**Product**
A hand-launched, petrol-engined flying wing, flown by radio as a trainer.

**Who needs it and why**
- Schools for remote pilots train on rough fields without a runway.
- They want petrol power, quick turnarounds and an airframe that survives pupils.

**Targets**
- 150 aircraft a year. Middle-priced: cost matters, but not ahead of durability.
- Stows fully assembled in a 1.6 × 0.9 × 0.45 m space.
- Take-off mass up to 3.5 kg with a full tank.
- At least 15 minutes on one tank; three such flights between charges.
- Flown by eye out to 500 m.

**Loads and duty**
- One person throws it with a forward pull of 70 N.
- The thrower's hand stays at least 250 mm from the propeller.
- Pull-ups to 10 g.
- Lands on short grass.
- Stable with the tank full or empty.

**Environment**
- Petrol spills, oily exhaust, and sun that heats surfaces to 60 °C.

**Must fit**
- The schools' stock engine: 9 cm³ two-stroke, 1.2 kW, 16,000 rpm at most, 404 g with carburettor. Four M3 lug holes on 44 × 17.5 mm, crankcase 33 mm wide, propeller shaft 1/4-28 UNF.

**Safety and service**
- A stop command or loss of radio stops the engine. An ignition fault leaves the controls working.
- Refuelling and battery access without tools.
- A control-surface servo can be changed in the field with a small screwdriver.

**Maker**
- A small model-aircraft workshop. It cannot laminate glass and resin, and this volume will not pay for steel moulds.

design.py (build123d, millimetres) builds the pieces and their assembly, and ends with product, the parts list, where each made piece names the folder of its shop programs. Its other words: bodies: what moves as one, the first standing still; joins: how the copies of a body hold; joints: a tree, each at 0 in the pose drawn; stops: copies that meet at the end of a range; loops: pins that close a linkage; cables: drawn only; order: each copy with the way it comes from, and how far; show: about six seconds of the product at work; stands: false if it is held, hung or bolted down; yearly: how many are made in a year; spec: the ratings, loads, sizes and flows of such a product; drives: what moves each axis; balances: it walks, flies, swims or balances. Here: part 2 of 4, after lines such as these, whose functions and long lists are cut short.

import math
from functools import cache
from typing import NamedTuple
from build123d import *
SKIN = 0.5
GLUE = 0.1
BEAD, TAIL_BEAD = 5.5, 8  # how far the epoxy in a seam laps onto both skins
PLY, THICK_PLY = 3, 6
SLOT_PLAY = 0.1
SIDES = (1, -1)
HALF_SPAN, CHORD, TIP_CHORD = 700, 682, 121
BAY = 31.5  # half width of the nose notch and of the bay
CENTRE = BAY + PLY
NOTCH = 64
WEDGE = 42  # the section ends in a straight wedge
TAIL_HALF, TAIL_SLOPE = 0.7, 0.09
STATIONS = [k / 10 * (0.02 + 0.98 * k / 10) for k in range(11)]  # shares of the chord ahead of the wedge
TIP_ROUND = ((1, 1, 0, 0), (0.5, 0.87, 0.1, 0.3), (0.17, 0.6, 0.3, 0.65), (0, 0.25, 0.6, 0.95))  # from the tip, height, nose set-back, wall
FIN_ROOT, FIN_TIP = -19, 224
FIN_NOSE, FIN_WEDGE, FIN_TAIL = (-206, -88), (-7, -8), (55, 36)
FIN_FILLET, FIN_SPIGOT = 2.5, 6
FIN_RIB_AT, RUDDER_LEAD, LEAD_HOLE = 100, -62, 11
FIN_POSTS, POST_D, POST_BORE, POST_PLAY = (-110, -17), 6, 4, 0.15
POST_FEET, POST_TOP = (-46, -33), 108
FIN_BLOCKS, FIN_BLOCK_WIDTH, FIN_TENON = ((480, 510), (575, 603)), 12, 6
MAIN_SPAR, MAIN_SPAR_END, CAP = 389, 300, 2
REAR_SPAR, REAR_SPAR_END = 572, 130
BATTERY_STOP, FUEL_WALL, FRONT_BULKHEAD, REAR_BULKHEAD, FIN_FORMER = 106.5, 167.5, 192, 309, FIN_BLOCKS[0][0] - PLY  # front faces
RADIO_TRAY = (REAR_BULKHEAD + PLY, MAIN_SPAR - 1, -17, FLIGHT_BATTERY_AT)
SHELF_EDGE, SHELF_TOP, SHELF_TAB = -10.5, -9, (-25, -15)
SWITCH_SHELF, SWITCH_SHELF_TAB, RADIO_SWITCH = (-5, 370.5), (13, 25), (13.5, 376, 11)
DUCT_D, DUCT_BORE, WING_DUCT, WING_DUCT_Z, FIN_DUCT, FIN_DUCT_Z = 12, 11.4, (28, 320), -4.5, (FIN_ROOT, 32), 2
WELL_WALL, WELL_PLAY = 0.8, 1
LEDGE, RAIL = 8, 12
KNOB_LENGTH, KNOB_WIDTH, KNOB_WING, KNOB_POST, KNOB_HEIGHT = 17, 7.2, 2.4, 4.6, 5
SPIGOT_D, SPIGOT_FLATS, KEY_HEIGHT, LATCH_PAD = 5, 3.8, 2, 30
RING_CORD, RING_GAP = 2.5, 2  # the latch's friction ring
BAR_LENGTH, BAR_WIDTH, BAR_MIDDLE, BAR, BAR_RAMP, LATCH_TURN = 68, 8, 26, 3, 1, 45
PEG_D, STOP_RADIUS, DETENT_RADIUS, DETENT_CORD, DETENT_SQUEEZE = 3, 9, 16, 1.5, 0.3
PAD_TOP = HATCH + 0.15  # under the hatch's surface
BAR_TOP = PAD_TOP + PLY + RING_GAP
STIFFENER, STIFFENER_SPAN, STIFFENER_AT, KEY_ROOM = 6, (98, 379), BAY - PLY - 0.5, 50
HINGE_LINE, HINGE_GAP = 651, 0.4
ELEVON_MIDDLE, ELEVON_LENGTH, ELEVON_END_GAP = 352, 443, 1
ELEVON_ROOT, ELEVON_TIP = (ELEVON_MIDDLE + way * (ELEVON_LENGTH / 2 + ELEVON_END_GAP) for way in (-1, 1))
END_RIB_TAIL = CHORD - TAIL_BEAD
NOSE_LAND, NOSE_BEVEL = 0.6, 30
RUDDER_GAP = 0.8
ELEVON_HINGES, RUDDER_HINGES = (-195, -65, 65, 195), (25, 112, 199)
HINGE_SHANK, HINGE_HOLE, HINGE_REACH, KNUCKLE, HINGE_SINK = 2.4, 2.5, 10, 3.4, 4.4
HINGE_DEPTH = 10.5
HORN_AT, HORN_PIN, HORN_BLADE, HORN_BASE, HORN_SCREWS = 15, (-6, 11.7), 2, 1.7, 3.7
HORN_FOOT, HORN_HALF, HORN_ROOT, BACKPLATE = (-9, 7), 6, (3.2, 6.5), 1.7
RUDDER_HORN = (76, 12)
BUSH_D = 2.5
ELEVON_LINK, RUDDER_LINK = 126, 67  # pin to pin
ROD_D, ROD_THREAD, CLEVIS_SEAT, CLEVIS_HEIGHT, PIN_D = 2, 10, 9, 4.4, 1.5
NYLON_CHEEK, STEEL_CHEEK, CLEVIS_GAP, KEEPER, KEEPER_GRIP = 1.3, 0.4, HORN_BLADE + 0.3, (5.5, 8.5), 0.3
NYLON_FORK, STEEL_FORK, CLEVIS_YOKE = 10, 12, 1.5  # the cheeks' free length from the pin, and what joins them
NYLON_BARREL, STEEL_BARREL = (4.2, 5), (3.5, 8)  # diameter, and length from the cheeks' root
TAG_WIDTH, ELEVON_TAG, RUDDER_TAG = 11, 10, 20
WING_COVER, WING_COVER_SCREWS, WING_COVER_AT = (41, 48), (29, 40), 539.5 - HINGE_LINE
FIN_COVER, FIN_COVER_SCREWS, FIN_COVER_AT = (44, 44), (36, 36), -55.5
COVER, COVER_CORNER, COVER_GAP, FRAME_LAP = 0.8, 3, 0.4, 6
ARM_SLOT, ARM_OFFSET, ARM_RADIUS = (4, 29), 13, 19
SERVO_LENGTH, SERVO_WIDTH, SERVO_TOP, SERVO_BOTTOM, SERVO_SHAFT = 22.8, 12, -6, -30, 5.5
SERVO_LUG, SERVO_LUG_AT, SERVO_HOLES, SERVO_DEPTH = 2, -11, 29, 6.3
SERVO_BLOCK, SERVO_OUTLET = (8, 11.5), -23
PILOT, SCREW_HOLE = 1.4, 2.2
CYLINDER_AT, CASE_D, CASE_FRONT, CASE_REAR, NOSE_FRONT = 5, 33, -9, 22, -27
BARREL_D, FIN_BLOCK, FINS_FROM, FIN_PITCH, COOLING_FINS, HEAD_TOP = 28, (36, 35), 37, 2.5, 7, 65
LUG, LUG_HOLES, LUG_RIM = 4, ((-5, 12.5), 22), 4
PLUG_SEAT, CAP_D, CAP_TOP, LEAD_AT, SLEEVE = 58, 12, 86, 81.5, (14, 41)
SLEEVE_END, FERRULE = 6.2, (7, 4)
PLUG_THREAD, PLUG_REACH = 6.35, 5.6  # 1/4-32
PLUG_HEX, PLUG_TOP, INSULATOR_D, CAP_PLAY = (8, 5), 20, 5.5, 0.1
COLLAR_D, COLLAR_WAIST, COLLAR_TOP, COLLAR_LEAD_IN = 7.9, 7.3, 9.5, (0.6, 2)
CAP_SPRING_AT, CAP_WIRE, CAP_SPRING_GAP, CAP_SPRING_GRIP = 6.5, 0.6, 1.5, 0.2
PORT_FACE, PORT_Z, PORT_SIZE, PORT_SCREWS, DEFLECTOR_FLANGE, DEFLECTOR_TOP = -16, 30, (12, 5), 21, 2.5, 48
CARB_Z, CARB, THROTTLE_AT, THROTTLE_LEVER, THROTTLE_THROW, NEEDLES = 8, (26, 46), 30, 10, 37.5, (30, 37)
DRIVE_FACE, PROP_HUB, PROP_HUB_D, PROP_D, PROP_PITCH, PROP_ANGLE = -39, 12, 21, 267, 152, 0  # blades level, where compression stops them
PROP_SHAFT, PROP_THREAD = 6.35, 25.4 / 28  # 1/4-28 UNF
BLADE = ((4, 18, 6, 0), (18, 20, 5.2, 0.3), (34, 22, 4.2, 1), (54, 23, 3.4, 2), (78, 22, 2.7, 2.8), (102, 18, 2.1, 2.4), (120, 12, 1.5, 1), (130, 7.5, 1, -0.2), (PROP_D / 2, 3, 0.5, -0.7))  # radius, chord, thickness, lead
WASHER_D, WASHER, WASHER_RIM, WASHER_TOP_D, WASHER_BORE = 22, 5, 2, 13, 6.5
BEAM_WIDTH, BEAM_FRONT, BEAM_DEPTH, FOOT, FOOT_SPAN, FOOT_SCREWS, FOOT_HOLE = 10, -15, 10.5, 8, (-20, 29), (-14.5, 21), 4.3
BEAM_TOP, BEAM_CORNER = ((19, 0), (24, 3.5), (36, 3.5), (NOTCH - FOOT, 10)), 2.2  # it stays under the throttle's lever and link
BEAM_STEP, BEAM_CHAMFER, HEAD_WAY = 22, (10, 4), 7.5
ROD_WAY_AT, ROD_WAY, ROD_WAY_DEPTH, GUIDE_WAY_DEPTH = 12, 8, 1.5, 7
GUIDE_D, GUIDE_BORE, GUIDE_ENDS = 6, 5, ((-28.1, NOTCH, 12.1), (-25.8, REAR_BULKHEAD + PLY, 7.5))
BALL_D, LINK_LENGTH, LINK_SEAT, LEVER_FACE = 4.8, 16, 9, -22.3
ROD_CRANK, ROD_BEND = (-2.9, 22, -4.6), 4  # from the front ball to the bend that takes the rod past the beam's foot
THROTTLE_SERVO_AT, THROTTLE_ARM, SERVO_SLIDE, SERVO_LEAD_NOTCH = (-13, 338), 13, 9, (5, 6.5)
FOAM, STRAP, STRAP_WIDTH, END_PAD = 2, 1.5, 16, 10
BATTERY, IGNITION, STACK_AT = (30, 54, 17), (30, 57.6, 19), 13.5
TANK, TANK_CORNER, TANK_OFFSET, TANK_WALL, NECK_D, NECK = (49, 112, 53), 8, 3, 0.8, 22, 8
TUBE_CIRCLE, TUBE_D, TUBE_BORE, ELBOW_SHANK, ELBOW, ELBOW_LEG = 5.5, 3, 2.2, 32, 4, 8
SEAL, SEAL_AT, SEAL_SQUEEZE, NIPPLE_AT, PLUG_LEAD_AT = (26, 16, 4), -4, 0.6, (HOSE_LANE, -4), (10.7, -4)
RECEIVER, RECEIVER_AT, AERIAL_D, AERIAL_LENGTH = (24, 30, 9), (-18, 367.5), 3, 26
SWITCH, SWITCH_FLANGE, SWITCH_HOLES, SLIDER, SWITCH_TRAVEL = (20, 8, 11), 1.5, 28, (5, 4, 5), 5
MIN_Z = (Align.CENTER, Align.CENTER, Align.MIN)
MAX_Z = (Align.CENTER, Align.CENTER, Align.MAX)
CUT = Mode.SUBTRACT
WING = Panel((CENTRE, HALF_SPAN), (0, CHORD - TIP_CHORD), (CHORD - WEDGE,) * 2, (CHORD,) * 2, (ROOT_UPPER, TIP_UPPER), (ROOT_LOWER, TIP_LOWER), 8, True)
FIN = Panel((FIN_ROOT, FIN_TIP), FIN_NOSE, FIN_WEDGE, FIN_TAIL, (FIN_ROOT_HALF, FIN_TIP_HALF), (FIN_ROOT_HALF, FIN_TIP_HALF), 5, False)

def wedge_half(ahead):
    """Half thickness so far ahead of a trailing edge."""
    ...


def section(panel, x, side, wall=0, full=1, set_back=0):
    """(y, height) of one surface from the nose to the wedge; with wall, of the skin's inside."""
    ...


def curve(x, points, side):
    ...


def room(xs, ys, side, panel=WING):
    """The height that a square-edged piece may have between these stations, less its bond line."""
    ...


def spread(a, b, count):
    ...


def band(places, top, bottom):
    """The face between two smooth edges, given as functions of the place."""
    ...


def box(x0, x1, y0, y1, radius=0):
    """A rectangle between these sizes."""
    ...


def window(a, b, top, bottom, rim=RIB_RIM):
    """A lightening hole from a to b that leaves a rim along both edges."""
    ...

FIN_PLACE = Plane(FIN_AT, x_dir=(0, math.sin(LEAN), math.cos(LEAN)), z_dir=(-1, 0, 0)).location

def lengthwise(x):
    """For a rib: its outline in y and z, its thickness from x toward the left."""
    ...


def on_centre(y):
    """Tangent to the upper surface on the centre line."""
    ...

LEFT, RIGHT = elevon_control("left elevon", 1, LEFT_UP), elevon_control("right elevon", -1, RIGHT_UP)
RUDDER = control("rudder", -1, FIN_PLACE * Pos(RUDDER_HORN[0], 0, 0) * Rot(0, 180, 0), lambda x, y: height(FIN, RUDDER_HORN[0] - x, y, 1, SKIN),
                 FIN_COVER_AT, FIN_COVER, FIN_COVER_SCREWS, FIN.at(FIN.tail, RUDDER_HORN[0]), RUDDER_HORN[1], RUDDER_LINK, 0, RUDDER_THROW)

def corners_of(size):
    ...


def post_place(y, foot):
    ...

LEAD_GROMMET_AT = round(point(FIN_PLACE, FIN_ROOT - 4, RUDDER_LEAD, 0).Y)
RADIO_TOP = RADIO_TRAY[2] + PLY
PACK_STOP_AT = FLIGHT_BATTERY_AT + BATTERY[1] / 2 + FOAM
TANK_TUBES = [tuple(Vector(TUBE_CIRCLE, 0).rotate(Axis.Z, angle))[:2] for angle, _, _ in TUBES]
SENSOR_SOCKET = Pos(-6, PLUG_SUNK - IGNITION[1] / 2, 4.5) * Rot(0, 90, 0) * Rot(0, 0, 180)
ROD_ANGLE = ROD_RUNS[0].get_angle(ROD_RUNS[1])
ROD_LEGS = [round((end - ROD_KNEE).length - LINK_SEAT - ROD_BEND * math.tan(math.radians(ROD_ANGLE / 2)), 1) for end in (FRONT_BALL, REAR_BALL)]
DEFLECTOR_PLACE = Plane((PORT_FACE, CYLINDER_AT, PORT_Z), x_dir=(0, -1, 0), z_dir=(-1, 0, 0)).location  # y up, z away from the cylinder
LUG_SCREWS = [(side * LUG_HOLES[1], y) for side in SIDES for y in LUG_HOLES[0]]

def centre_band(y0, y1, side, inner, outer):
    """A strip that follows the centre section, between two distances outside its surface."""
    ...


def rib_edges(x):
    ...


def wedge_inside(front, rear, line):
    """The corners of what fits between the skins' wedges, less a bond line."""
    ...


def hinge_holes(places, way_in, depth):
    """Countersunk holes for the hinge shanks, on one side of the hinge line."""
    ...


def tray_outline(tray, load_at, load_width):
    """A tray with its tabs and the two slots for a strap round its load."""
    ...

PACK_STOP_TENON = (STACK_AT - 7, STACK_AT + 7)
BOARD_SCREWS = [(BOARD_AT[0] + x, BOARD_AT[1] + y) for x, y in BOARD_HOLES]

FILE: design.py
def make_radio_tray():
    """The throttle servo is lowered beside its blocks, where a notch passes its lead, and is then slid between them."""
    with BuildPart() as plate:
        with BuildSketch():
            add(tray_outline(RADIO_TRAY, STACK_AT, BATTERY[0]))
            with Locations((THROTTLE_SERVO_AT[0] - SERVO_SLIDE / 2, THROTTLE_SERVO_AT[1] - SERVO_SHAFT)):
                Rectangle(SERVO_WIDTH + 1 + SERVO_SLIDE, SERVO_LENGTH + 0.4, mode=CUT)
            with Locations((THROTTLE_SERVO_AT[0] - SERVO_SLIDE, THROTTLE_SERVO_AT[1] - SERVO_SHAFT + SERVO_LENGTH / 2)):
                SlotOverall(2 * SERVO_LEAD_NOTCH[1], SERVO_LEAD_NOTCH[0], rotation=90, mode=CUT)
            add(box(-22, -4, RADIO_TRAY[1] - 6, RADIO_TRAY[1] + 3, 2), mode=CUT)  # way for the throttle servo's lead
            add(box(PACK_STOP_TENON[0] - SLOT_PLAY, PACK_STOP_TENON[1] + SLOT_PLAY, PACK_STOP_AT - SLOT_PLAY, PACK_STOP_AT + PLY + SLOT_PLAY), mode=CUT)
        extrude(amount=PLY)
    return plate.part


def make_pack_stop():
    """Rear stop of the flight battery."""
    with BuildPart() as stop:
        with BuildSketch():
            add([box(STACK_AT - 13, STACK_AT + 13, RADIO_TOP, RADIO_TOP + FOAM + END_PAD), box(*PACK_STOP_TENON, RADIO_TRAY[2], RADIO_TOP)])
        extrude(amount=PLY)
    return stop.part


def make_board_shelf():
    with BuildPart() as shelf:
        with BuildSketch():
            add([box(-BAY, SHELF_EDGE, BATTERY_STOP + PLY, FUEL_WALL), box(*SHELF_TAB, BATTERY_STOP, FUEL_WALL + PLY)])
            with Locations(*BOARD_SCREWS):
                Circle(PILOT / 2, mode=CUT)
        extrude(amount=THICK_PLY)
    return shelf.part


def make_switch_shelf():
    """Carries the radio switch, which goes into its open notch with the lead on."""
    x, y, _ = RADIO_SWITCH
    with BuildPart() as shelf:
        with BuildSketch():
            add([box(SWITCH_SHELF[0], BAY, SWITCH_SHELF[1], MAIN_SPAR), box(*SWITCH_SHELF_TAB, MAIN_SPAR, MAIN_SPAR + PLY)])
            with Locations((x, y - SWITCH[1] / 2)):
                Rectangle(SWITCH[0] + 0.6, 2 * SWITCH[1] + 0.6, mode=CUT)
            with Locations(*((x + side * SWITCH_HOLES / 2, y) for side in SIDES)):
                Circle(PILOT / 2, mode=CUT)
        extrude(amount=THICK_PLY)
    return shelf.part


def make_hatch_rail():
    """Doubles a bay rib's top edge, so that skin and hatch each have a land."""
    top, _ = rib_edges(CENTRE)
    with BuildPart() as rail:
        with BuildSketch():
            add(band(spread(NOTCH + THICK_PLY, MAIN_SPAR - 1, 14), top, lambda y: top(y) - RAIL))
        extrude(amount=PLY)
    return rail.part


def make_hatch_ledge():
    with BuildPart() as ledge:
        Box(2 * BAY, LEDGE, PLY, align=MIN_Z)
    return ledge.part


def fin_block_outline(number):
    """The wing's section, with a tenon into the wall ahead."""
    front, rear = FIN_BLOCKS[number]
    with BuildSketch() as outline:
        add([band(spread(front, rear, 3), *rib_edges(0)), box(front - PLY, front, -FIN_TENON / 2, FIN_TENON / 2)])
    return outline.sketch


def fin_block(number):
    with BuildPart() as block:
        extrude(fin_block_outline(number), amount=FIN_BLOCK_WIDTH, dir=(0, 0, 1))
        with Locations(lengthwise(-FIN_BLOCK_WIDTH / 2).inverse() * post_place(FIN_POSTS[number], 0)):
            Cylinder((POST_D + GLUE) / 2, 200, mode=CUT)
    return block.part


def make_front_fin_block():
    return fin_block(0)


def make_rear_fin_block():
    return fin_block(1)


def make_wing_duct():
    return tube(DUCT_D, DUCT_BORE, WING_DUCT[1] - WING_DUCT[0])


# ---------------------------------------------------------------- seams, servo wells and foam cores
# Both skins lie in the pinned halves of a cooled jig, which sets their seam and the wing's twist. A bead of thickened epoxy is laid round the edge of
# the lower one, and laps onto both as the jig is closed. The jig is then stood on each tip in turn, and rigid polyurethane foam is poured from the bay through
# the hole in the bay rib, which is plugged at once; the air leaves by the vents and behind the rib's tail. The fin is poured tip down, through its foot's windows.
# The foam bonds to skins, spars and ribs. The printed wells stay in, and keep it off the servo frames and out of the ducts.
# The skin then wrinkles at 18 MPa; 10 g of lift gives it 2 MPa, and 40 K of sun 7.

FIN_CORE_ROOT = FIN_ROOT + FIN_SPIGOT + GLUE
RUDDER_SEAT = (FIN_PLACE.inverse() * RUDDER.seat).position


@cache
def core_body(panel, root):
    """The room between both skins of a panel, from root to tip."""
    wall, wires = SKIN + GLUE, []
    rows = [(root, 1, 0, 0), *((panel.span[1] - d * panel.tip_round, full, back * panel.tip_round, share) for d, full, back, share in TIP_ROUND)]
    for x, full, back, share in rows:
        edges, ends = [], []
        for side in SIDES:
            points, tail = section(panel, x, side, wall, full, back), panel.at(panel.tail, x)
            nose, wedge, end = (Vector(x - share * wall, y, side * z) for y, z in (points[0], points[-1], (tail, points[-1][1] - TAIL_SLOPE * full * (tail - points[-1][0]))))
            edges += [curve(nose.X, points, side), Edge.make_line(wedge, end)]
            ends.append((nose, end))
        wires.append(Wire(edges + [Edge.make_line(*pair) for pair in zip(*ends)]))
    return Solid.make_loft(wires, ruled=True)


def inside_bead(panel, rear):
    """A panel's plan inside the bead of its leading edge and tip."""
    root, tip = panel.span[0], panel.span[1] - BEAD
    with BuildSketch() as outline:
        Polygon(*((x, panel.at(panel.nose, x) + BEAD) for x in (root, tip)), (tip, rear), (root, rear), align=None)
    return outline.sketch


@cache
def make_left_wing_seam():
    """Along the leading edge, round the tip, and along the trailing edge to the elevon."""
    with BuildPart() as bead:
        add(core_body(WING, CENTRE))
        with BuildSketch():
            add([inside_bead(WING, END_RIB_TAIL + GLUE), box(0, ELEVON_TIP, END_RIB_TAIL, CHORD + 5)])
        extrude(amount=50, both=True, mode=CUT)
    return bead.part


def other_hand(part):
    with BuildPart() as mirrored:
        add(mirror(part, Plane.YZ, mode=Mode.PRIVATE))
    return mirrored.part


def make_right_wing_seam():
    return other_hand(make_left_wing_seam())


def make_tail_seam():
    """Closes the trailing edge between the elevons."""
    with BuildPart() as bead:
        with BuildSketch(Plane.YZ):
            Polygon(*wedge_inside(END_RIB_TAIL + GLUE, CHORD, GLUE), align=None)
        extrude(amount=ELEVON_ROOT, both=True)
    return bead.part


def make_fin_seam():
    with BuildPart() as bead:
        add(core_body(FIN, FIN_CORE_ROOT))
        with BuildSketch():
            add([inside_bead(FIN, 0), box(FIN_ROOT, FIN_TIP, -HINGE_GAP, FIN_TAIL[0] + 5)])
        extrude(amount=20, both=True, mode=CUT)
    return bead.part


def well_outline(panel, grow):
    """The plan of a servo well's inside, round the servo frame. The fin's reaches down to its duct."""
    seat, size = (RUDDER_SEAT, FIN_COVER) if panel is FIN else (LEFT.seat.position, WING_COVER)
    rim = FRAME_LAP + WELL_PLAY + grow
    dx, dy = (side / 2 + rim for side in size)
    return box(FIN_DUCT[1] - grow if panel is FIN else seat.X - dx, seat.X + dx, seat.Y - dy, seat.Y + dy, rim)


def servo_well(panel, root, opens, duct_at):
    """A tray that is glued to both skins, with its floor on one and its rim on the other."""
    with BuildPart() as hollow:
        extrude(well_outline(panel, 0), amount=30, both=True)
        add(Pos(0, 0, opens * WELL_WALL) * core_body(panel, root), mode=Mode.INTERSECT)
    with BuildPart() as well:
        extrude(well_outline(panel, WELL_WALL), amount=30, both=True)
        add(core_body(panel, root), mode=Mode.INTERSECT)
        add(hollow.part, mode=CUT)
        with BuildSketch(Plane.YZ):
            with Locations(duct_at):
                Circle(DUCT_D / 2 + POST_PLAY)
        extrude(amount=well_outline(panel, 0).bounding_box().min.X + GLUE, mode=CUT)
    return well.part


@cache
def make_left_servo_well():
    return servo_well(WING, CENTRE, 1, (HINGE_LINE + WING_COVER_AT, WING_DUCT_Z))


def make_right_servo_well():
    return other_hand(make_left_servo_well())


def make_fin_servo_well():
    return servo_well(FIN, FIN_CORE_ROOT, -1, (RUDDER_LEAD, FIN_DUCT_Z))


@cache
def make_left_wing_core():
    with BuildPart() as core:
        extrude(inside_bead(WING, END_RIB_TAIL + GLUE), amount=50, both=True)
        add(core_body(WING, CENTRE), mode=Mode.INTERSECT)
        with BuildSketch():
            add([box(0, end + GLUE, y - GLUE, y + PLY + GLUE) for y, end in ((MAIN_SPAR, MAIN_SPAR_END), (REAR_SPAR, REAR_SPAR_END))])
            add([box(ELEVON_ROOT - PLY - GLUE, ELEVON_TIP + PLY + GLUE, CHORD - WEDGE - GLUE, CHORD), well_outline(WING, WELL_WALL + GLUE)])
        extrude(amount=50, both=True, mode=CUT)
        with BuildSketch(Plane.YZ):
            add(centre_band(NOTCH + THICK_PLY - GLUE, MAIN_SPAR, 1, -RAIL - 1, 1))
        extrude(amount=CENTRE + PLY + GLUE, mode=CUT)
        with BuildSketch(Plane.YZ):
            with Locations((HINGE_LINE + WING_COVER_AT, WING_DUCT_Z)):
                Circle((DUCT_D + GLUE) / 2)
        extrude(amount=WING_DUCT[1], mode=CUT)
    return core.part


def make_right_wing_core():
    return other_hand(make_left_wing_core())


def make_fin_core():
    with BuildPart() as core:
        extrude(inside_bead(FIN, -HINGE_GAP - THICK_PLY - GLUE), amount=20, both=True)
        add(core_body(FIN, FIN_CORE_ROOT), mode=Mode.INTERSECT)
        extrude(well_outline(FIN, WELL_WALL + GLUE), amount=20, both=True, mode=CUT)
        with BuildSketch(Plane.YZ.offset(FIN_RIB_AT - GLUE)):
            add(box(FIN_NOSE[0], 0, -20, 20))
            add(fin_rib_window(), mode=CUT)
        extrude(amount=PLY + 2 * GLUE, mode=CUT)
        with BuildSketch(Plane.YZ.offset(POST_TOP + GLUE)):
            with Locations(*((y, 0) for y in FIN_POSTS)):
                Circle((POST_D + GLUE) / 2)
        extrude(amount=FIN_ROOT - POST_TOP, mode=CUT)
        with BuildSketch(Plane.YZ.offset(FIN_ROOT)):
            with Locations((RUDDER_LEAD, FIN_DUCT_Z)):
                Circle((DUCT_D + GLUE) / 2)
        extrude(amount=FIN_DUCT[1] - FIN_ROOT + GLUE, mode=CUT)
        with BuildSketch(Plane.XZ):
            with Locations(*((x, 0) for x in RUDDER_HINGES)):
                Circle(HINGE_HOLE / 2)
        extrude(amount=HINGE_DEPTH, mode=CUT)
    return core.part


# ---------------------------------------------------------------- fin


def fin_outline(x, front, rear, half):
    """A section of the fin across its span, y along the sketch's x."""
    nose = FIN.at(FIN.nose, x)
    return band([nose + r * r for r in spread(math.sqrt(front - nose), math.sqrt(rear - nose), 16)], half, lambda y: -half(y))


def foot_section(x, grow):
    points = [(y - grow * (1 - share) ** 6, z + grow * min(1, 7 * math.sqrt(share)) * (1 - 0.4 * share)) for share, (y, z) in zip(STATIONS, section(FIN, FIN_ROOT, 1))]
    points[0] = (points[0][0], 0)
    around = [Vector(x, y, -z) for y, z in reversed(points[1:])] + [Vector(x, y, z) for y, z in points]
    corners = [around[-1], *(Vector(x, FIN_TAIL[0] + grow / 2, side * (TAIL_HALF + grow / 2)) for side in SIDES), around[0]]
    return Face(Wire([Edge.make_spline(around, parameters=list(range(len(around)))), *(Edge.make_line(a, b) for a, b in zip(corners, corners[1:]))]))


def make_fin_foot():
    """The fillet between wing and fin, with a spigot that locates the fin skins and is their lap under the rudder."""
    seat, top = FIN_ROOT - GLUE, FIN_ROOT + FIN_SPIGOT
    with BuildPart() as foot:
        loft([foot_section(seat - 6, 1.6 * FIN_FILLET), foot_section(seat, 0.2)], ruled=True)
        with BuildSketch(Plane(FIN_PLACE.inverse() * lengthwise(0))):
            add(centre_band(MAIN_SPAR, CHORD - 5, 1, -10, GLUE))
        extrude(amount=30, both=True, mode=CUT)
        with BuildSketch(Plane.YZ.offset(seat)):
            add(fin_outline(top, FIN.at(FIN.nose, top) + 4, FIN_TAIL[0] - 7, lambda y: room((seat, top), (y,), 1, FIN)))
        extrude(amount=top - seat)
        with BuildSketch(Plane.YZ.offset(top)):
            add(band(spread(-HINGE_GAP - THICK_PLY, FIN_TAIL[0] - 8, 2), lambda y: room((0,), (y,), 1, FIN), lambda y: -room((0,), (y,), 1, FIN)))
        extrude(amount=-RUDDER_GAP - top)
        with BuildSketch(Plane.YZ):
            with Locations(*((y, 0) for y in FIN_POSTS)):
                Circle(POST_D / 2 + POST_PLAY)
            with Locations((RUDDER_LEAD, FIN_DUCT_Z)):
                Circle(DUCT_D / 2 + POST_PLAY)
            for a, b in ((-188, FIN_POSTS[0] - 7), (FIN_POSTS[0] + 7, RUDDER_LEAD - 9), (RUDDER_LEAD + 9, FIN_POSTS[1] - 8)):
                add(window(a, b, lambda y: room((top,), (y,), 1, FIN), lambda y: -room((top,), (y,), 1, FIN), 1.8))
        extrude(amount=-40, mode=CUT)
        with Locations(FIN_PLACE.inverse() * on_centre(LEAD_GROMMET_AT)):
            Cylinder(LEAD_HOLE / 2 + 1.8, 4, mode=CUT)  # room for the grommet
    return foot.part


def make_lead_grommet():
    """Its bore passes a servo plug"""
    with BuildPart() as grommet:
        Cylinder(LEAD_HOLE / 2, SKIN)
        with Locations(*((0, 0, side * (SKIN + 1.5) / 2) for side in SIDES)):
            Cylinder(LEAD_HOLE / 2 + 1.2, 1.5)
        Cylinder(4.25, 10, mode=CUT)
    return grommet.part


def make_fin_duct():
    return tube(DUCT_D, DUCT_BORE, FIN_DUCT[1] - FIN_DUCT[0])


def fin_rib_window():
    return box(FIN_POSTS[0] + 12, FIN_POSTS[1] - 22, -3, 3, 2.5)


def make_fin_rib():
    xs = (FIN_RIB_AT, FIN_RIB_AT + PLY)
    with BuildPart() as rib:
        with BuildSketch():
            add(fin_outline(xs[1], FIN.at(FIN.nose, xs[1]) + BEAD + GLUE, -HINGE_GAP - THICK_PLY, lambda y: room(xs, (y,), 1, FIN)))
            with Locations(*((y, 0) for y in FIN_POSTS)):
                Circle(POST_D / 2 + POST_PLAY, mode=CUT)
            add(fin_rib_window(), mode=CUT)
        extrude(amount=PLY)
    return rib.part


def make_hinge_post():
    """Closes the fin ahead of the rudder and takes its hinges"""
    ends = [(x, room((x,), (-HINGE_GAP,), 1, FIN)) for x in (-RUDDER_GAP, FIN_TIP - BEAD - GLUE)]
    with BuildPart() as post:
        with BuildSketch():
            Polygon(*((x, -z) for x, z in ends), *reversed(ends), align=None)
        extrude(amount=THICK_PLY)
        with Locations(*((x, 0, THICK_PLY) for x in RUDDER_HINGES)):
            CounterSinkHole(HINGE_HOLE / 2, HINGE_SINK / 2, counter_sink_angle=90)
    return post.part


def tube(d, bore, length):
    with BuildPart() as part:
        with BuildSketch():
            Circle(d / 2)
            Circle(bore / 2, mode=CUT)
        extrude(amount=length)
    return part.part


def make_front_fin_post():
    return tube(POST_D, POST_BORE, POST_TOP - POST_FEET[0])


def make_rear_fin_post():
    return tube(POST_D, POST_BORE, POST_TOP - POST_FEET[1])


# ---------------------------------------------------------------- control surfaces and linkages


def surface_section(chord):
    """A wedge behind the hinge line, its nose bevelled for the throw."""
    bevel = math.tan(math.radians(NOSE_BEVEL))
    shoulder = (HINGE_GAP + bevel * (wedge_half(chord) - NOSE_LAND)) / (1 + bevel * TAIL_SLOPE)
    upper = [(chord, TAIL_HALF), (shoulder, wedge_half(chord - shoulder)), (HINGE_GAP, NOSE_LAND)]
    return upper + [(y, -z) for y, z in reversed(upper)]


def surface_holes(hinges, horn):
    hinge_holes(hinges, 1, HINGE_DEPTH)
    with Locations(*((horn[0] + side * HORN_SCREWS, horn[1], 0) for side in SIDES)):
        Cylinder(SCREW_HOLE / 2, 20, mode=CUT)


def make_elevon():
    with BuildPart() as elevon:
        with BuildSketch(Plane.YZ):
            Polygon(*surface_section(CHORD - HINGE_LINE), align=None)
        extrude(amount=ELEVON_LENGTH / 2, both=True)
        surface_holes(ELEVON_HINGES, (0, HORN_AT))
    return elevon.part


def make_rudder():
    with BuildPart() as rudder:
        for x in (0, FIN_TIP):
            with BuildSketch(Plane.YZ.offset(x)):
                Polygon(*surface_section(FIN.at(FIN.tail, x)), align=None)
        loft(ruled=True)
        surface_holes(RUDDER_HINGES, RUDDER_HORN)
    return rudder.part


def make_hinge_fork():
    with BuildPart() as fork:
        Sphere(KNUCKLE / 2)
        with BuildSketch(Plane.XZ):
            Circle(HINGE_SHANK / 2)
        extrude(amount=HINGE_REACH)
        with BuildSketch(Plane.YZ):
            Circle(KNUCKLE / 2 + 0.1)
            Circle(0.4, mode=CUT)
        extrude(amount=0.55, both=True, mode=CUT)
        with BuildSketch(Plane.YZ):
            add(box(1, KNUCKLE, -KNUCKLE, KNUCKLE))
        extrude(amount=KNUCKLE, both=True, mode=CUT)
    return fork.part


def make_hinge_tongue():
    with BuildPart() as tongue:
        with BuildSketch(Plane.YZ):
            Circle(KNUCKLE / 2 - 0.2)
            add(box(0, 2.5, -1, 1))
            Circle(0.43, mode=CUT)
        extrude(amount=0.5, both=True)
        with BuildSketch(Plane.XZ.offset(-KNUCKLE / 2 - 0.1)):
            Circle(HINGE_SHANK / 2)
        extrude(amount=KNUCKLE / 2 + 0.1 - HINGE_REACH)
    return tongue.part


def horn_plate(thickness):
    """A plate whose underside lies on the wedge, with two screw holes square to the chord."""
    front, rear = HORN_FOOT
    with BuildPart() as plate:
        with BuildSketch(Plane.YZ):
            Polygon((front, -TAIL_SLOPE * front), (rear, -TAIL_SLOPE * rear), (rear, thickness), (front, thickness), align=None)
        extrude(amount=HORN_HALF, both=True)
        fillet(plate.edges().filter_by(Axis.Z), 2)
        with Locations(*((side * HORN_SCREWS, 0, 0) for side in SIDES)):
            Cylinder(SCREW_HOLE / 2 + 0.05, 10, mode=CUT)
    return plate.part


def make_horn():
    y, z = HORN_PIN
    with BuildPart() as horn:
        add(horn_plate(HORN_BASE))
        with BuildSketch(Plane.YZ) as blade:
            Polygon((HORN_FOOT[0] + 0.5, HORN_BASE), (HORN_FOOT[1] - 0.5, HORN_BASE), (y + 1.9, z + 2.7), (y - 2.7, z + 2.7), align=None)
            fillet(blade.vertices().group_by(Axis.Y)[-1], 2.4)
            with Locations(HORN_PIN):
                Circle(BUSH_D / 2 + 0.15, mode=CUT)
        extrude(amount=HORN_ROOT[0] / 2, both=True)
        with BuildSketch(Plane.XZ):
            Polygon((HORN_ROOT[0] / 2, HORN_BASE), (HORN_HALF, HORN_BASE + 1), (HORN_HALF, 2 * z), (HORN_BLADE / 2, 2 * z), (HORN_BLADE / 2, HORN_ROOT[1]), align=None)
            mirror(about=Plane.YZ)
        extrude(amount=2 * HORN_HALF, both=True, mode=CUT)
    return horn.part


def make_horn_bush():
    return tube(BUSH_D, PIN_D + 0.1, HORN_BLADE)


def make_horn_backplate():
    return horn_plate(BACKPLATE)


def clevis(cheek, free, barrel, bore):
    """Its pin is fast in one cheek; the other springs off it by hand. The rod passes through its barrel."""
    radius = CLEVIS_HEIGHT / 2
    with BuildPart() as fork:
        with BuildSketch(Plane.YZ):
            Circle(radius)
            add(box(0, free + CLEVIS_YOKE, -radius, radius))
        extrude(amount=CLEVIS_GAP / 2 + cheek, both=True)
        Box(CLEVIS_GAP, 2 * free, 2 * CLEVIS_HEIGHT, mode=CUT)
        with BuildSketch(Plane.YZ):
            Circle(PIN_D / 2)
        extrude(amount=CLEVIS_GAP / 2 + cheek + 0.3, both=True)
        with BuildSketch(Plane.XZ.offset(-free - CLEVIS_YOKE)):
            Circle(barrel[0] / 2)
        extrude(amount=CLEVIS_YOKE - barrel[1])
        with BuildSketch(Plane.XZ.offset(-free)):
            Circle(bore / 2)
        extrude(amount=-barrel[1], mode=CUT)
    return fork.part


def make_nylon_clevis():
    return clevis(NYLON_CHEEK, NYLON_FORK, NYLON_BARREL, ROD_D)


def make_steel_clevis():
    return clevis(STEEL_CHEEK, STEEL_FORK, STEEL_BARREL, ROD_D + 0.05)


def keeper(cheek):
    """A sleeve that is stretched over both cheeks and holds the clevis shut."""
    with BuildPart() as sleeve:
        with BuildSketch(Plane.XZ.offset(-KEEPER[0])):
            RectangleRounded(CLEVIS_GAP + 2 * cheek + 1.2, CLEVIS_HEIGHT + 1.2, 1)
            Rectangle(CLEVIS_GAP + 2 * cheek - KEEPER_GRIP, CLEVIS_HEIGHT - KEEPER_GRIP, mode=CUT)
        extrude(amount=KEEPER[0] - KEEPER[1])
    return sleeve.part


def make_nylon_clevis_keeper():
    return keeper(NYLON_CHEEK)


def make_steel_clevis_keeper():
    return keeper(STEEL_CHEEK)


def rod(length):
    with BuildPart() as wire:
        with BuildSketch(Plane.XZ):
            Circle(ROD_D / 2)
        extrude(amount=-length)
    return wire.part


ROD_LENGTHS = {"elevon": ELEVON_LINK - 2 * CLEVIS_SEAT, "rudder": RUDDER_LINK - 2 * CLEVIS_SEAT}


def make_elevon_pushrod():
    return rod(ROD_LENGTHS["elevon"])


def make_rudder_pushrod():
    return rod(ROD_LENGTHS["rudder"])


def rod_far_end(back=0):
    """On the throttle rod's long leg, so far back from its end."""
    turn = math.radians(ROD_ANGLE)
    return Vector(ROD_BEND * (1 - math.cos(turn)), ROD_LEGS[0] + ROD_BEND * math.sin(turn), 0) + Vector(math.sin(turn), math.cos(turn), 0) * (ROD_LEGS[1] - back)

def make_throttle_rod():
    with BuildPart() as wire:
        with BuildLine():
            Line((0, 0), (0, ROD_LEGS[0]))
            JernArc((0, ROD_LEGS[0]), (0, 1), ROD_BEND, -ROD_ANGLE)
            Line(rod_far_end(ROD_LEGS[1]), rod_far_end())
        with BuildSketch(Plane.XZ):
            Circle(ROD_D / 2)
        sweep()
    return wire.part


def rod_tag(length):
    with BuildPart() as tag:
        with BuildSketch(Plane.XZ):
            Circle(ROD_D / 2 + 0.25)
            add(box(-0.2, 0.2, 0, length))
            Circle(ROD_D / 2 + 0.02, mode=CUT)
        extrude(amount=TAG_WIDTH / 2, both=True)
    return tag.part


def make_elevon_tag():
    return rod_tag(ELEVON_TAG)


def make_rudder_tag():
    return rod_tag(RUDDER_TAG)


def cover(size, screws):
    with BuildPart() as plate:
        with BuildSketch():
            RectangleRounded(*size, COVER_CORNER)
            with Locations((ARM_OFFSET, -1)):
                SlotOverall(ARM_SLOT[1], ARM_SLOT[0], rotation=90, mode=CUT)
            with Locations(*corners_of(screws)):
                Circle(SCREW_HOLE / 2, mode=CUT)
        extrude(amount=COVER)
    return plate.part


def make_wing_servo_cover():
    return cover(WING_COVER, WING_COVER_SCREWS)


def make_fin_servo_cover():
    return cover(FIN_COVER, FIN_COVER_SCREWS)


def servo_frame(size, screws):
    with BuildPart() as frame:
        with BuildSketch() as outline:
            RectangleRounded(size[0] + 2 * FRAME_LAP, size[1] + 2 * FRAME_LAP, FRAME_LAP)
            add([box(-18, 17.5, -13.5, 13.5, 1.5), box(-5.5, 7.5, -20.3, 20.3, 1)], mode=CUT)
            with Locations(*corners_of(screws)):
                Circle(PILOT / 2, mode=CUT)
        extrude(amount=THICK_PLY)
    return frame.part


def make_wing_servo_frame():
    return servo_frame(WING_COVER, WING_COVER_SCREWS)


def make_fin_servo_frame():
    return servo_frame(FIN_COVER, FIN_COVER_SCREWS)


def make_servo_block():
    inner = SERVO_LENGTH / 2 + 0.1 - SERVO_HOLES / 2
    with BuildPart() as block:
        with BuildSketch():
            add(box(inner, inner + SERVO_BLOCK[0], SERVO_DEPTH - SERVO_BLOCK[1], SERVO_DEPTH))
            Circle(PILOT / 2, mode=CUT)
        extrude(amount=THICK_PLY)
    return block.part


# ---------------------------------------------------------------- servos: x along the shaft, from the middle of the arm


def spline_outline(d):
    """A servo's 15-tooth output spline."""
    with BuildSketch() as outline:
        Polygon(*(Vector(d / 2 - 0.25 * (k % 2), 0).rotate(Axis.Z, 12 * k) for k in range(30)), align=None)
    return outline.sketch


def make_servo_case():
    with BuildPart() as case:
        with BuildSketch(Plane.YZ.offset(SERVO_BOTTOM)):
            with Locations((SERVO_SHAFT, 0)):
                RectangleRounded(SERVO_LENGTH, SERVO_WIDTH, 1)
        extrude(amount=SERVO_TOP - SERVO_BOTTOM)
        with BuildSketch(Plane.YZ.offset(SERVO_TOP)):
            Circle(5.5)
            with Locations((6.5, 0)):
                Circle(3)
        extrude(amount=2.5)
        with BuildSketch(Plane.YZ.offset(SERVO_LUG_AT)):
            with Locations((SERVO_SHAFT, 0)):
                RectangleRounded(SERVO_HOLES + 5, SERVO_WIDTH - 1, 1)
                with GridLocations(SERVO_HOLES, 0, 2, 1):
                    Circle(SCREW_HOLE / 2, mode=CUT)
        extrude(amount=SERVO_LUG)
        with BuildSketch(Plane.YZ.offset(SERVO_TOP + 2.5)):
            Circle(2.55)
        extrude(amount=-6.55, mode=CUT)
    return case.part


def servo_output(spline):
    with BuildPart() as shaft:
        with BuildSketch(Plane.YZ.offset(-10)):
            Circle(spline / 2 + 0.5)
        extrude(amount=7)
        with BuildSketch(Plane.YZ):
            add(spline_outline(spline))
        extrude(amount=-3)
        with BuildSketch(Plane.YZ):
            Circle(1)
        extrude(amount=-7, mode=CUT)
    return shaft.part


def make_servo_output():
    return servo_output(4)


def servo_arm(spline, radius, hole):
    with BuildPart() as arm:
        with BuildSketch(Plane.YZ):
            Polygon((3, 0), (2.3, radius), (-2.3, radius), (-3, 0), align=None)
            with Locations((0, radius)):
                Circle(2.3)
            with Locations((0, radius), (0, radius - 4)):
                Circle(hole / 2, mode=CUT)
        extrude(amount=HORN_BLADE / 2, both=True)
        with BuildSketch(Plane.YZ.offset(-3)):
            Circle(spline / 2 + 1.5)
        extrude(amount=3 + HORN_BLADE / 2)
        with BuildSketch(Plane.YZ):
            add(spline_outline(spline))
        extrude(amount=-3, mode=CUT)
        with BuildSketch(Plane.YZ):
            Circle(SCREW_HOLE / 2)
        extrude(amount=3, mode=CUT)
    return arm.part


def make_servo_arm():
    return servo_arm(4, ARM_RADIUS, PIN_D + 0.1)


def make_throttle_servo_arm():
    return servo_arm(4, THROTTLE_ARM, 2)


def make_ball_link():
    """The nylon socket: z through its eye, y along its shank."""
    with BuildPart() as link:
        Cylinder(3.2, 2.6)
        with BuildSketch(Plane.XZ.offset(-2.5)):
            Rectangle(3.4, 2.6)
        extrude(amount=-3)
        with BuildSketch(Plane.XZ.offset(-5.5)):
            Circle(2)
        extrude(amount=5.5 - LINK_LENGTH)
        with BuildSketch(Plane.XZ.offset(-LINK_LENGTH)):
            Circle(ROD_D / 2)
        extrude(amount=LINK_LENGTH - LINK_SEAT + 1.5, mode=CUT)
        Sphere(BALL_D / 2 + 0.03, mode=CUT)
    return link.part


def make_link_ball():
    with BuildPart() as ball:
        Sphere(BALL_D / 2)
        split(bisect_by=Plane.XY.offset(1.8), keep=Keep.BOTTOM)
        Cylinder(1.6, 3, align=MAX_Z)
        Hole(1.05)
    return ball.part


def make_throttle_guide():
    return tube(GUIDE_D, GUIDE_BORE, round(math.dist(*GUIDE_ENDS)))


# ---------------------------------------------------------------- hatch latches: z up from the hatch's surface


def keyed_outline(play):
    with BuildSketch() as outline:
        Circle(SPIGOT_D / 2 + play)
        Rectangle(SPIGOT_D + 2, SPIGOT_FLATS + 2 * play, mode=Mode.INTERSECT)
    return outline.sketch


def make_latch_knob():
    with BuildPart() as knob:
        with BuildSketch():
            SlotOverall(KNOB_LENGTH, KNOB_WIDTH - 2.5, rotation=90)
            Circle(KNOB_WIDTH / 2)
        extrude(amount=KNOB_WING)
        with Locations((0, 0, KNOB_WING)):
            Cone(KNOB_WIDTH / 2, KNOB_POST / 2, 1, align=MIN_Z)
        Cylinder(KNOB_POST / 2, KNOB_HEIGHT, align=MIN_Z)
        with BuildSketch():
            add(keyed_outline(0.15))
        extrude(amount=KEY_HEIGHT, mode=CUT)
        Hole(SCREW_HOLE / 2)
    return knob.part


def on_circle(radius, angle):
    return Vector(radius, 0).rotate(Axis.Z, angle)


STOP_PEGS = [on_circle(STOP_RADIUS, middle - LATCH_TURN / 2) for middle in (90, 270)]
DETENT_AT = Pos(on_circle(DETENT_RADIUS, -LATCH_TURN / 2)) * Pos(0, 0, -PAD_TOP - PLY / 2 - 0.2)


def make_latch_key():
    """Its bar turns into a slot in each bay rib, and its ramps draw the hatch down. Two pegs stop it and the third carries the detent"""
    with BuildPart() as key:
        with BuildSketch(Plane.XY.offset(-BAR_TOP)):
            SlotOverall(BAR_LENGTH, BAR_WIDTH)
        extrude(amount=-BAR)
        chamfer(key.edges().group_by(Axis.Z)[-1], BAR_RAMP)
        with BuildSketch(Plane.XY.offset(-BAR_TOP)):
            Ellipse(BAR_LENGTH / 2 - BAR_WIDTH, BAR_MIDDLE / 2)
        extrude(amount=-BAR)
        with BuildSketch(Plane.XY.offset(-BAR_TOP)):
            with Locations(*STOP_PEGS):
                Circle(PEG_D / 2)
        extrude(amount=RING_GAP + PLY - 0.5)
        with Locations(DETENT_AT):
            with Locations((0, 0, DETENT_CORD / 2 + 0.7)):
                Cylinder(PEG_D / 2 + 0.6, BAR_TOP + DETENT_AT.position.Z + DETENT_CORD / 2 + 0.7, align=MAX_Z)
            Cylinder(PEG_D, DETENT_CORD, mode=CUT)
            Cylinder(PEG_D / 2, DETENT_CORD)
        Cylinder(SPIGOT_D / 2, BAR_TOP, align=MAX_Z)
        with BuildSketch():
            add(keyed_outline(0))
        extrude(amount=KEY_HEIGHT)
        Hole(0.8)
    return key.part


def turn_slot(radius, middle, width, turn=LATCH_TURN):
    with BuildSketch() as outline:
        SlotArc(CenterArc((0, 0), radius, middle - turn / 2, turn, mode=Mode.PRIVATE), width)
    return outline.sketch


def make_latch_pad():
    """Carries the latch's load across to both stiffeners. Its arcs end the turn, and the detent's ring drops into a seat at each end of a narrower way"""
    ring = PEG_D + 2 * DETENT_CORD
    with BuildPart() as pad:
        with BuildSketch():
            Rectangle(2 * STIFFENER_AT, LATCH_PAD)
            Circle(SPIGOT_D / 2 + 0.25, mode=CUT)
            add([turn_slot(STOP_RADIUS, middle, PEG_D + 0.8, LATCH_TURN - math.degrees(0.6 / STOP_RADIUS)) for middle in (90, 270)], mode=CUT)
            add(turn_slot(DETENT_RADIUS, 0, ring - 2 * DETENT_SQUEEZE), mode=CUT)
            with Locations(*(on_circle(DETENT_RADIUS, end * LATCH_TURN / 2) for end in SIDES)):
                Circle(ring / 2 + 0.1, mode=CUT)
        extrude(amount=PLY)
    return pad.part


# ---------------------------------------------------------------- engine, in the airframe's coordinates


def along_y(outline):
    """A solid of revolution about the crankshaft, from (radius, y) corners."""
    with BuildPart() as part:
        with BuildSketch():
            Polygon(*outline, align=None)
        revolve(axis=Axis.Y)
    return part.part


def port_flange():
    with BuildSketch() as outline:
        SlotOverall(PORT_SCREWS + 6.5, PORT_SIZE[1] + 3)
    return outline.sketch


def make_exhaust_deflector():
    """Throws the exhaust up, clear of the wing: z away from the port, y up"""
    top, reach = DEFLECTOR_TOP - PORT_Z, 9.5
    with BuildPart() as deflector:
        with BuildSketch():
            add(port_flange())
        extrude(amount=DEFLECTOR_FLANGE)
        for wall, mode in ((1, Mode.ADD), (0, CUT)):
            with BuildSketch(Plane.YZ) as outline:
                low, high = (side * (PORT_SIZE[1] / 2 + wall) for side in (-1, 1))
                Polygon((low, 0), (high, 0), (high, DEFLECTOR_FLANGE + 1 - wall), (top, DEFLECTOR_FLANGE + 1 - wall), (top, reach - 1 + wall), (low, reach - 1 + wall), align=None)
                fillet(outline.vertices().group_by(Axis.Y)[-1].sort_by(Axis.X)[0], 4 + wall)
            extrude(amount=PORT_SIZE[0] / 2 + wall, both=True, mode=mode)
        with GridLocations(PORT_SCREWS, 0, 2, 1):
            Hole(1.6)
    return deflector.part


def make_engine():
    """Crankcase, cylinder and head of a 9 cm3 two-stroke: bore 23, stroke 21.5. Its liner, piston, rod and bearings stay undrawn."""
    head = FINS_FROM + (COOLING_FINS - 1) * FIN_PITCH
    r = CASE_D / 2
    with BuildPart() as engine:
        add(along_y([(5.05, NOSE_FRONT), (10, NOSE_FRONT), (10, NOSE_FRONT + 7), (8.5, NOSE_FRONT + 8), (11.5, CASE_FRONT - 3), (r, CASE_FRONT + 1),
                     (r, CASE_REAR - 2), (r - 1.5, CASE_REAR - 2), (r - 1.5, CASE_REAR), (0, CASE_REAR), (0, CASE_FRONT), (5.05, CASE_FRONT)]))
        for angle in (90, 210, 330):
            with BuildSketch(Plane.XY.rotated((0, -angle, 0))):
                Polygon((7, NOSE_FRONT + 5), (9.7, NOSE_FRONT + 5), (r - 0.5, CASE_FRONT + 2), (7, CASE_FRONT + 2), align=None)
            extrude(amount=1, both=True)
        with BuildSketch():
            for side in SIDES:
                add(box(side * (r - 3), side * (LUG_HOLES[1] + LUG_RIM), LUG_HOLES[0][0] - 4.5, LUG_HOLES[0][1] + 4.5, 2))
            with Locations(*LUG_SCREWS):
                Circle(1.6, mode=CUT)
        extrude(amount=LUG)
        with BuildSketch(Plane.XY.offset(7)):
            with Locations((0, CYLINDER_AT)):
                Circle(BARREL_D / 2)
        extrude(amount=head - 6)
        with BuildSketch(Plane.XY.offset(7)):
            with Locations((0, CYLINDER_AT)):
                RectangleRounded(13, BARREL_D + 3, 3)  # transfer passages
        extrude(amount=FINS_FROM - 12)
        with BuildSketch(Plane.XY.offset(19)):
            with Locations((0, CYLINDER_AT)):
                RectangleRounded(BARREL_D + 2, BARREL_D + 2, 3)  # cylinder flange
        extrude(amount=3.5)
        with Locations(*((x, CYLINDER_AT + y, 22.5) for x, y in corners_of((BARREL_D - 3,) * 2))):
            Cylinder(2.1, 2.5, align=MIN_Z)
        with BuildSketch(Plane(DEFLECTOR_PLACE)):
            add(port_flange())
        extrude(amount=PORT_FACE)
        with BuildSketch(Plane(DEFLECTOR_PLACE)):
            RectangleRounded(*PORT_SIZE, 1.5)  # exhaust port
            with GridLocations(PORT_SCREWS, 0, 2, 1):
                Circle(1.5)
        extrude(amount=-7, mode=CUT)
        for k in range(COOLING_FINS):
            with BuildSketch(Plane.XY.offset(FINS_FROM + k * FIN_PITCH)):
                with Locations((0, CYLINDER_AT + 1)):
                    RectangleRounded(FIN_BLOCK[0] - max(0, 3 - k), FIN_BLOCK[1], 6)
            extrude(amount=1.3 if k < COOLING_FINS - 1 else 2.5)
        with BuildSketch(Plane.XY.offset(head)):
            with Locations((0, CYLINDER_AT)):
                Circle(BARREL_D / 2 - 1.5)
        extrude(amount=PLUG_SEAT - head)
        for k in range(-4, 5):
            reach, top = FIN_BLOCK[1] / 2 - 0.5 - (abs(k) == 4) * 2.5, HEAD_TOP - 0.2 * k * k
            with BuildSketch(Plane.YZ.offset(k * 3.7)) as rib:
                add(box(CYLINDER_AT + 1 - reach, CYLINDER_AT + 1 + reach, head + 1, top))
                fillet(rib.vertices().group_by(Axis.Y)[-1], 5.5)
            extrude(amount=0.7, both=True)
        with Locations((0, CYLINDER_AT, PLUG_SEAT)):
            Cylinder(CAP_D / 2 + 1, 20, align=MIN_Z, mode=CUT)
            Cylinder(PLUG_THREAD / 2, PLUG_REACH + 1, align=MAX_Z, mode=CUT)  # tapped 1/4-32
        with BuildSketch(Plane.XZ.offset(-CASE_REAR)):
            add(box(-10, 10, CARB_Z - 12, CARB_Z + 5, 3))  # reed valve block
        extrude(amount=CASE_REAR - CARB[0])
    return engine.part


def make_crankshaft():
    # The face that drives the propeller is knurled
    front = DRIVE_FACE - PROP_HUB - WASHER - 6.5
    with BuildPart() as shaft:
        add(along_y([(0, front), (PROP_SHAFT / 2 - 0.5, front), (PROP_SHAFT / 2, front + 0.5), (PROP_SHAFT / 2, DRIVE_FACE), (10.5, DRIVE_FACE), (10.5, DRIVE_FACE + 3), (9.5, DRIVE_FACE + 3.5),
                     (9.5, DRIVE_FACE + 6), (8.8, DRIVE_FACE + 6), (8.8, DRIVE_FACE + 7), (9.5, DRIVE_FACE + 7), (9.5, NOSE_FRONT - 0.6), (6, NOSE_FRONT - 0.6), (6, NOSE_FRONT - 0.05), (5, NOSE_FRONT - 0.05), (5, CASE_FRONT - 0.05), (0, CASE_FRONT - 0.05)]))
    return shaft.part


def make_spark_plug():
    """1/4-32, standing on its seat. The collar of its shell has a lead-in and a waist for the cap's spring"""
    collar, waist, (nose, taper) = COLLAR_D / 2, COLLAR_WAIST / 2, COLLAR_LEAD_IN
    low, high = (CAP_SPRING_AT + side * CAP_WIRE / 2 for side in (-1, 1))
    with BuildPart() as plug:
        with BuildSketch():
            RegularPolygon(PLUG_HEX[0] / 2, 6, major_radius=False)
        extrude(amount=PLUG_HEX[1])
        Cylinder(PLUG_THREAD / 2, PLUG_REACH, align=MAX_Z)
        with BuildSketch(Plane.XZ):
            Polygon((0, PLUG_HEX[1]), (collar, PLUG_HEX[1]), (collar, low - collar + waist), (waist, low), (waist, high), (collar, high + collar - waist),
                    (collar, COLLAR_TOP - taper), (collar - nose, COLLAR_TOP), (0, COLLAR_TOP), align=None)
        revolve(axis=Axis.Z)
        Cylinder(INSULATOR_D / 2, PLUG_TOP, align=MIN_Z)
        chamfer(plug.edges().sort_by(Axis.Z)[-1], nose)
    return plug.part


def make_plug_cap():
    """Slips over the plug and seats on its hexagon. Its insulating liner and sprung centre contact are drawn as part of the shield"""
    top, lead, mouth = CAP_TOP - PLUG_SEAT, LEAD_AT - PLUG_SEAT, PLUG_HEX[1]
    with BuildPart() as cap:
        with BuildSketch(Plane.XZ):
            Polygon((0, mouth), (CAP_D / 2 + 0.7, mouth), (CAP_D / 2 + 0.7, 8), (CAP_D / 2, 10), (CAP_D / 2 - 0.8, 11), (CAP_D / 2 - 0.8, top - 10), (CAP_D / 2 - 0.3, top - 9), (CAP_D / 2 - 0.3, top - 1.5), (CAP_D / 2 - 1.8, top), (0, top), align=None)
        revolve(axis=Axis.Z)
        Cylinder((INSULATOR_D + CAP_PLAY) / 2, PLUG_TOP + 0.5, align=MIN_Z, mode=CUT)
        Cylinder((COLLAR_D + CAP_PLAY) / 2, COLLAR_TOP + 0.5, align=MIN_Z, mode=CUT)
        with Locations((0, 0, CAP_SPRING_AT)):
            Cylinder(COLLAR_D / 2 + CAP_WIRE + CAP_PLAY, CAP_WIRE + CAP_PLAY / 2, mode=CUT)  # the spring's groove, with room to open
        with BuildSketch(Plane.XZ.offset(-3)):
            with Locations((0, lead)):
                Circle(2.75)
        extrude(amount=3 - (SLEEVE[0] - CYLINDER_AT) - 8)
    return cap.part


def make_cap_spring():
    """An open ring, drawn at its free size. It spreads over the plug's collar and grips the waist, where it holds the cap and earths the shield"""
    with BuildPart() as ring:
        Torus((COLLAR_WAIST - CAP_SPRING_GRIP + CAP_WIRE) / 2, CAP_WIRE / 2)
        Box(COLLAR_D, CAP_SPRING_GAP, COLLAR_D, align=(Align.MIN, Align.CENTER, Align.CENTER), mode=CUT)
    return ring.part


def make_lead_sleeve():
    length = SLEEVE[1] - SLEEVE[0]
    with BuildPart() as sleeve:
        add(along_y([(2.75, 0), (3.7, 0), (3.7, 14), (SLEEVE_END / 2, 17), (SLEEVE_END / 2, length), (2.3, length), (2.3, 8), (2.75, 8)]))
    return sleeve.part


def make_lead_ferrule():
    """Crimps the sleeve's end onto the lead's braid."""
    return tube(FERRULE[0], SLEEVE_END, FERRULE[1])


def make_carburettor():
    front, rear = CARB
    with BuildPart() as carb:
        with BuildSketch(Plane.XZ.offset(-front)):
            add(box(-11, 11, CARB_Z - 11, CARB_Z + 11, 2))
        extrude(amount=front - rear)
        with BuildSketch(Plane.XY.offset(CARB_Z + 11)):
            add(box(-10, 10, front + 1, rear - 1, 4))  # pump cover
        extrude(amount=3)
        with Locations((0, (front + rear) / 2, CARB_Z + 14)):
            Cylinder(2.8, 2, align=MIN_Z)
        with BuildSketch(Plane.XY.offset(CARB_Z - 11)):
            add(box(-10, 10, front + 1, rear - 1, 4))  # metering chamber
        extrude(amount=-6)
        with Locations((0, 0, CARB_Z)):
            add(along_y([(4, rear), (6, rear), (7.5, rear + 5), (6.5, rear + 5)]))
        with BuildSketch(Plane.XZ.offset(-front)):
            with Locations((0, CARB_Z)):
                Circle(4.5)
        extrude(amount=front - rear, mode=CUT)
        with BuildSketch(Plane.XY.offset(CARB_Z + 3)):
            add(box(10, 16, NEEDLES[0] - 3, NEEDLES[1] + 3, 1))
        extrude(amount=8)
        with Locations(*((13, y, CARB_Z + 11) for y in NEEDLES)):
            Cylinder(2, 6, align=MIN_Z)  # mixture needles, set from above
            with Locations((0, 0, 6)):
                Box(5, 0.8, 2, mode=CUT)
        with BuildSketch(Plane.XZ.offset(3 - rear)):
            with Locations(NIPPLE_AT):
                Circle(1.4)  # fuel nipple
        extrude(amount=-9)
        with Locations((NIPPLE_AT[0], rear - 3, NIPPLE_AT[1])):
            Cylinder(0.8, 9, rotation=(-90, 0, 0), align=MIN_Z, mode=CUT)
            Cylinder(0.8, 12, rotation=(0, 30, 0), align=MIN_Z, mode=CUT)  # main jet
        with BuildSketch(Plane.YZ.offset(-11)):
            with Locations((THROTTLE_AT, CARB_Z)):
                Circle(3.5)
        extrude(amount=-7)
        with BuildSketch(Plane.YZ.offset(9)):
            with Locations((THROTTLE_AT, CARB_Z)):
                Circle(1.53)
        extrude(amount=-30, mode=CUT)
    return carb.part


def make_throttle():
    """Shaft, butterfly and lever, half open, about their axis"""
    with BuildPart() as throttle:
        with BuildSketch(Plane.YZ.offset(8.9)):
            Circle(1.5)
        extrude(amount=LEVER_FACE - 8.9)
        with Locations(Rot(THROTTLE_THROW + 15, 0, 0)):
            Cylinder(4.2, 0.6)
        with BuildSketch(Plane.YZ.offset(-18.05)):
            Circle(3)
        extrude(amount=LEVER_FACE + 18.05)
        with BuildSketch(Plane.YZ.offset(LEVER_FACE)):
            with Locations((0, THROTTLE_LEVER / 2)):
                SlotCenterToCenter(THROTTLE_LEVER, 6.4, rotation=90)
            with Locations((0, THROTTLE_LEVER)):
                Circle(1, mode=CUT)
        extrude(amount=3)
    return throttle.part


def make_spark_sensor():
    with BuildPart() as sensor:
        with BuildSketch(Plane.XZ.offset(-NOSE_FRONT)):
            add(box(-4, 4, -13, -7, 1))
            Circle(10, mode=CUT)
        extrude(amount=-6.5)
    return sensor.part


def blade_section(radius, chord, thick, lead):
    pitch = min(math.degrees(math.atan(PROP_PITCH / (2 * math.pi * radius))), 26)
    outline = ((-0.5, 0), (-0.2, 0.42), (0.15, 0.65), (0.4, 0.48), (0.5, 0.03), (0.4, -0.28), (0.1, -0.35), (-0.2, -0.27), (-0.5, -0.14))
    points = [Vector(radius, lead, PROP_HUB / 2 + radius / 100) + Vector(0, a * chord, (b - 0.1) * thick).rotate(Axis.X, pitch) for a, b in outline]
    return Face(Wire([Edge.make_spline(points, parameters=list(range(len(points)))), Edge.make_line(points[-1], points[0])]))


def make_propeller():
    """Turns anticlockwise as seen from the front."""
    with BuildPart() as blade:
        loft([blade_section(*row) for row in BLADE])
    with BuildPart() as propeller:
        Cylinder(PROP_HUB_D / 2, PROP_HUB, align=MIN_Z)
        with PolarLocations(0, 2):
            add(blade.part)
        Hole(PROP_SHAFT / 2 + 0.03)
    return propeller.part


def make_propeller_washer():
    with BuildPart() as washer:
        with BuildSketch(Plane.XZ):
            Polygon((WASHER_BORE / 2, 0), (WASHER_D / 2, 0), (WASHER_D / 2, WASHER_RIM), (WASHER_TOP_D / 2, WASHER), (WASHER_BORE / 2, WASHER), align=None)
        revolve(axis=Axis.Z)
    return washer.part


def make_propeller_nut():
    with BuildPart() as nut:
        with BuildSketch():
            RegularPolygon(5, 6, major_radius=False)
        extrude(amount=4.5)
        Cylinder(4.7, 10, align=MIN_Z)
        fillet(nut.edges().sort_by(Axis.Z)[-1], 4)
        Cylinder(PROP_SHAFT / 2, 7.5, align=MIN_Z, mode=CUT)
    return nut.part


def beam_outline():
    """In y and z. Behind the engine's lug it is as deep as the nose notch allows."""
    face = NOTCH - FOOT
    with BuildSketch() as outline:
        Polygon((BEAM_FRONT, 0), (BEAM_FRONT, -BEAM_DEPTH), (BEAM_STEP, -BEAM_DEPTH), (BEAM_STEP, FOOT_SPAN[0] + BEAM_CHAMFER[1]), (BEAM_STEP + BEAM_CHAMFER[0], FOOT_SPAN[0]),
                (NOTCH, FOOT_SPAN[0]), (NOTCH, FOOT_SPAN[1]), (face, FOOT_SPAN[1]), *reversed(BEAM_TOP), align=None)
        fillet([v for v in outline.vertices() if v.X < NOTCH - 1], BEAM_CORNER)
    return outline.sketch


def make_engine_beam():
    """With the give of firewall, corner blocks and ribs, the engine nods on the pair at over 310 Hz, above its top speed of 267."""
    with BuildPart() as beam:
        extrude(beam_outline(), amount=BEAM_WIDTH, dir=(0, 0, 1))
        with Locations((NOTCH, ROD_WAY_AT, 0)):
            Box(2 * (NOTCH - BEAM_STEP), ROD_WAY, ROD_WAY_DEPTH, align=MIN_Z, mode=CUT)  # way for the throttle rod
        with Locations(*(Plane((y, 0, BEAM_WIDTH / 2), z_dir=(0, 1, 0)) for y in LUG_HOLES[0])):
            Cylinder(1.5, 30, mode=CUT)  # tapped M3
        with Locations(*(Plane((NOTCH, z, BEAM_WIDTH / 2), z_dir=(1, 0, 0)) for z in FOOT_SCREWS)):
            Cylinder(FOOT_HOLE / 2, FOOT, align=MAX_Z, mode=CUT)
        with Locations(Plane((NOTCH - FOOT, FOOT_SCREWS[0], BEAM_WIDTH / 2), z_dir=(1, 0, 0))):
            Cylinder(HEAD_WAY / 2, NOTCH - FOOT - BEAM_FRONT, align=MAX_Z, mode=CUT)  # counterbore of the lower screw
    return beam.part


# ---------------------------------------------------------------- fuel, ignition and radio


def block(size, radius):
    with BuildPart() as part:
        Box(*size, align=MIN_Z)
        fillet(part.edges().filter_by(Axis.Z), radius)
    return part.part


def make_ignition_module():
    with BuildPart() as module:
        add(block(IGNITION, 3))
        add(SENSOR_SOCKET * plug_body(-0.03), mode=CUT)
    return module.part


def make_battery():
    """Two flat cells and their protection board."""
    return block(BATTERY, 2)


def make_foam_pad():
    return block((BATTERY[0] - 2, BATTERY[1] - 4, FOAM), 3)


def make_end_pad():
    return block((BATTERY[0] - 4, END_PAD, FOAM), 2)


def make_tank_pad():
    return block((TANK[0] - 7, TANK[1] - 16, FOAM), 3)


def make_receiver_pad():
    return block((RECEIVER[0] - 1, RECEIVER[1] - 2, FOAM), 2)


def strap(width, tall, radius):
    """Round a load and its tray, from the tray's underside."""
    with BuildPart() as loop:
        for grow, mode in ((STRAP, Mode.ADD), (0, CUT)):
            with BuildSketch(Plane.XZ) as outline:
                add(box(-width / 2 - grow, width / 2 + grow, -grow, PLY + FOAM + tall + grow))
                fillet(outline.vertices().group_by(Axis.Y)[-1], radius + grow)
            extrude(amount=STRAP_WIDTH / 2, both=True, mode=mode)
    return loop.part


def make_ignition_strap():
    return strap(BATTERY[0], IGNITION[2] + FOAM + BATTERY[2], 0.1)


def make_battery_strap():
    return strap(BATTERY[0], BATTERY[2], 0.1)


def make_tank_strap():
    return strap(TANK[0], TANK[2], TANK_CORNER)


def make_tank():
    with BuildPart() as tank:
        for wall, mode in ((0, Mode.ADD), (TANK_WALL, CUT)):
            with BuildPart(mode=mode) as shape:
                Box(*(size - 2 * wall for size in TANK))
                fillet(shape.edges(), TANK_CORNER - wall)
                with BuildSketch(Plane.XZ):
                    Circle(NECK_D / 2 - 2 * wall)
                extrude(amount=TANK[1] / 2 + NECK)
    return tank.part


def stopper_disc(d, thickness, middle):
    with BuildPart() as disc:
        Cylinder(d / 2, thickness, align=MIN_Z)
        Hole(middle / 2)
        with Locations(*TANK_TUBES):
            Hole(TUBE_D / 2)
    return disc.part


def make_stopper():
    return stopper_disc(NECK_D - 4 * TANK_WALL, NECK, 3)


def make_stopper_cap():
    return stopper_disc(NECK_D, 1.5, 3.2)


def make_stopper_nut():
    return stopper_disc(NECK_D - 5, 3, 3)
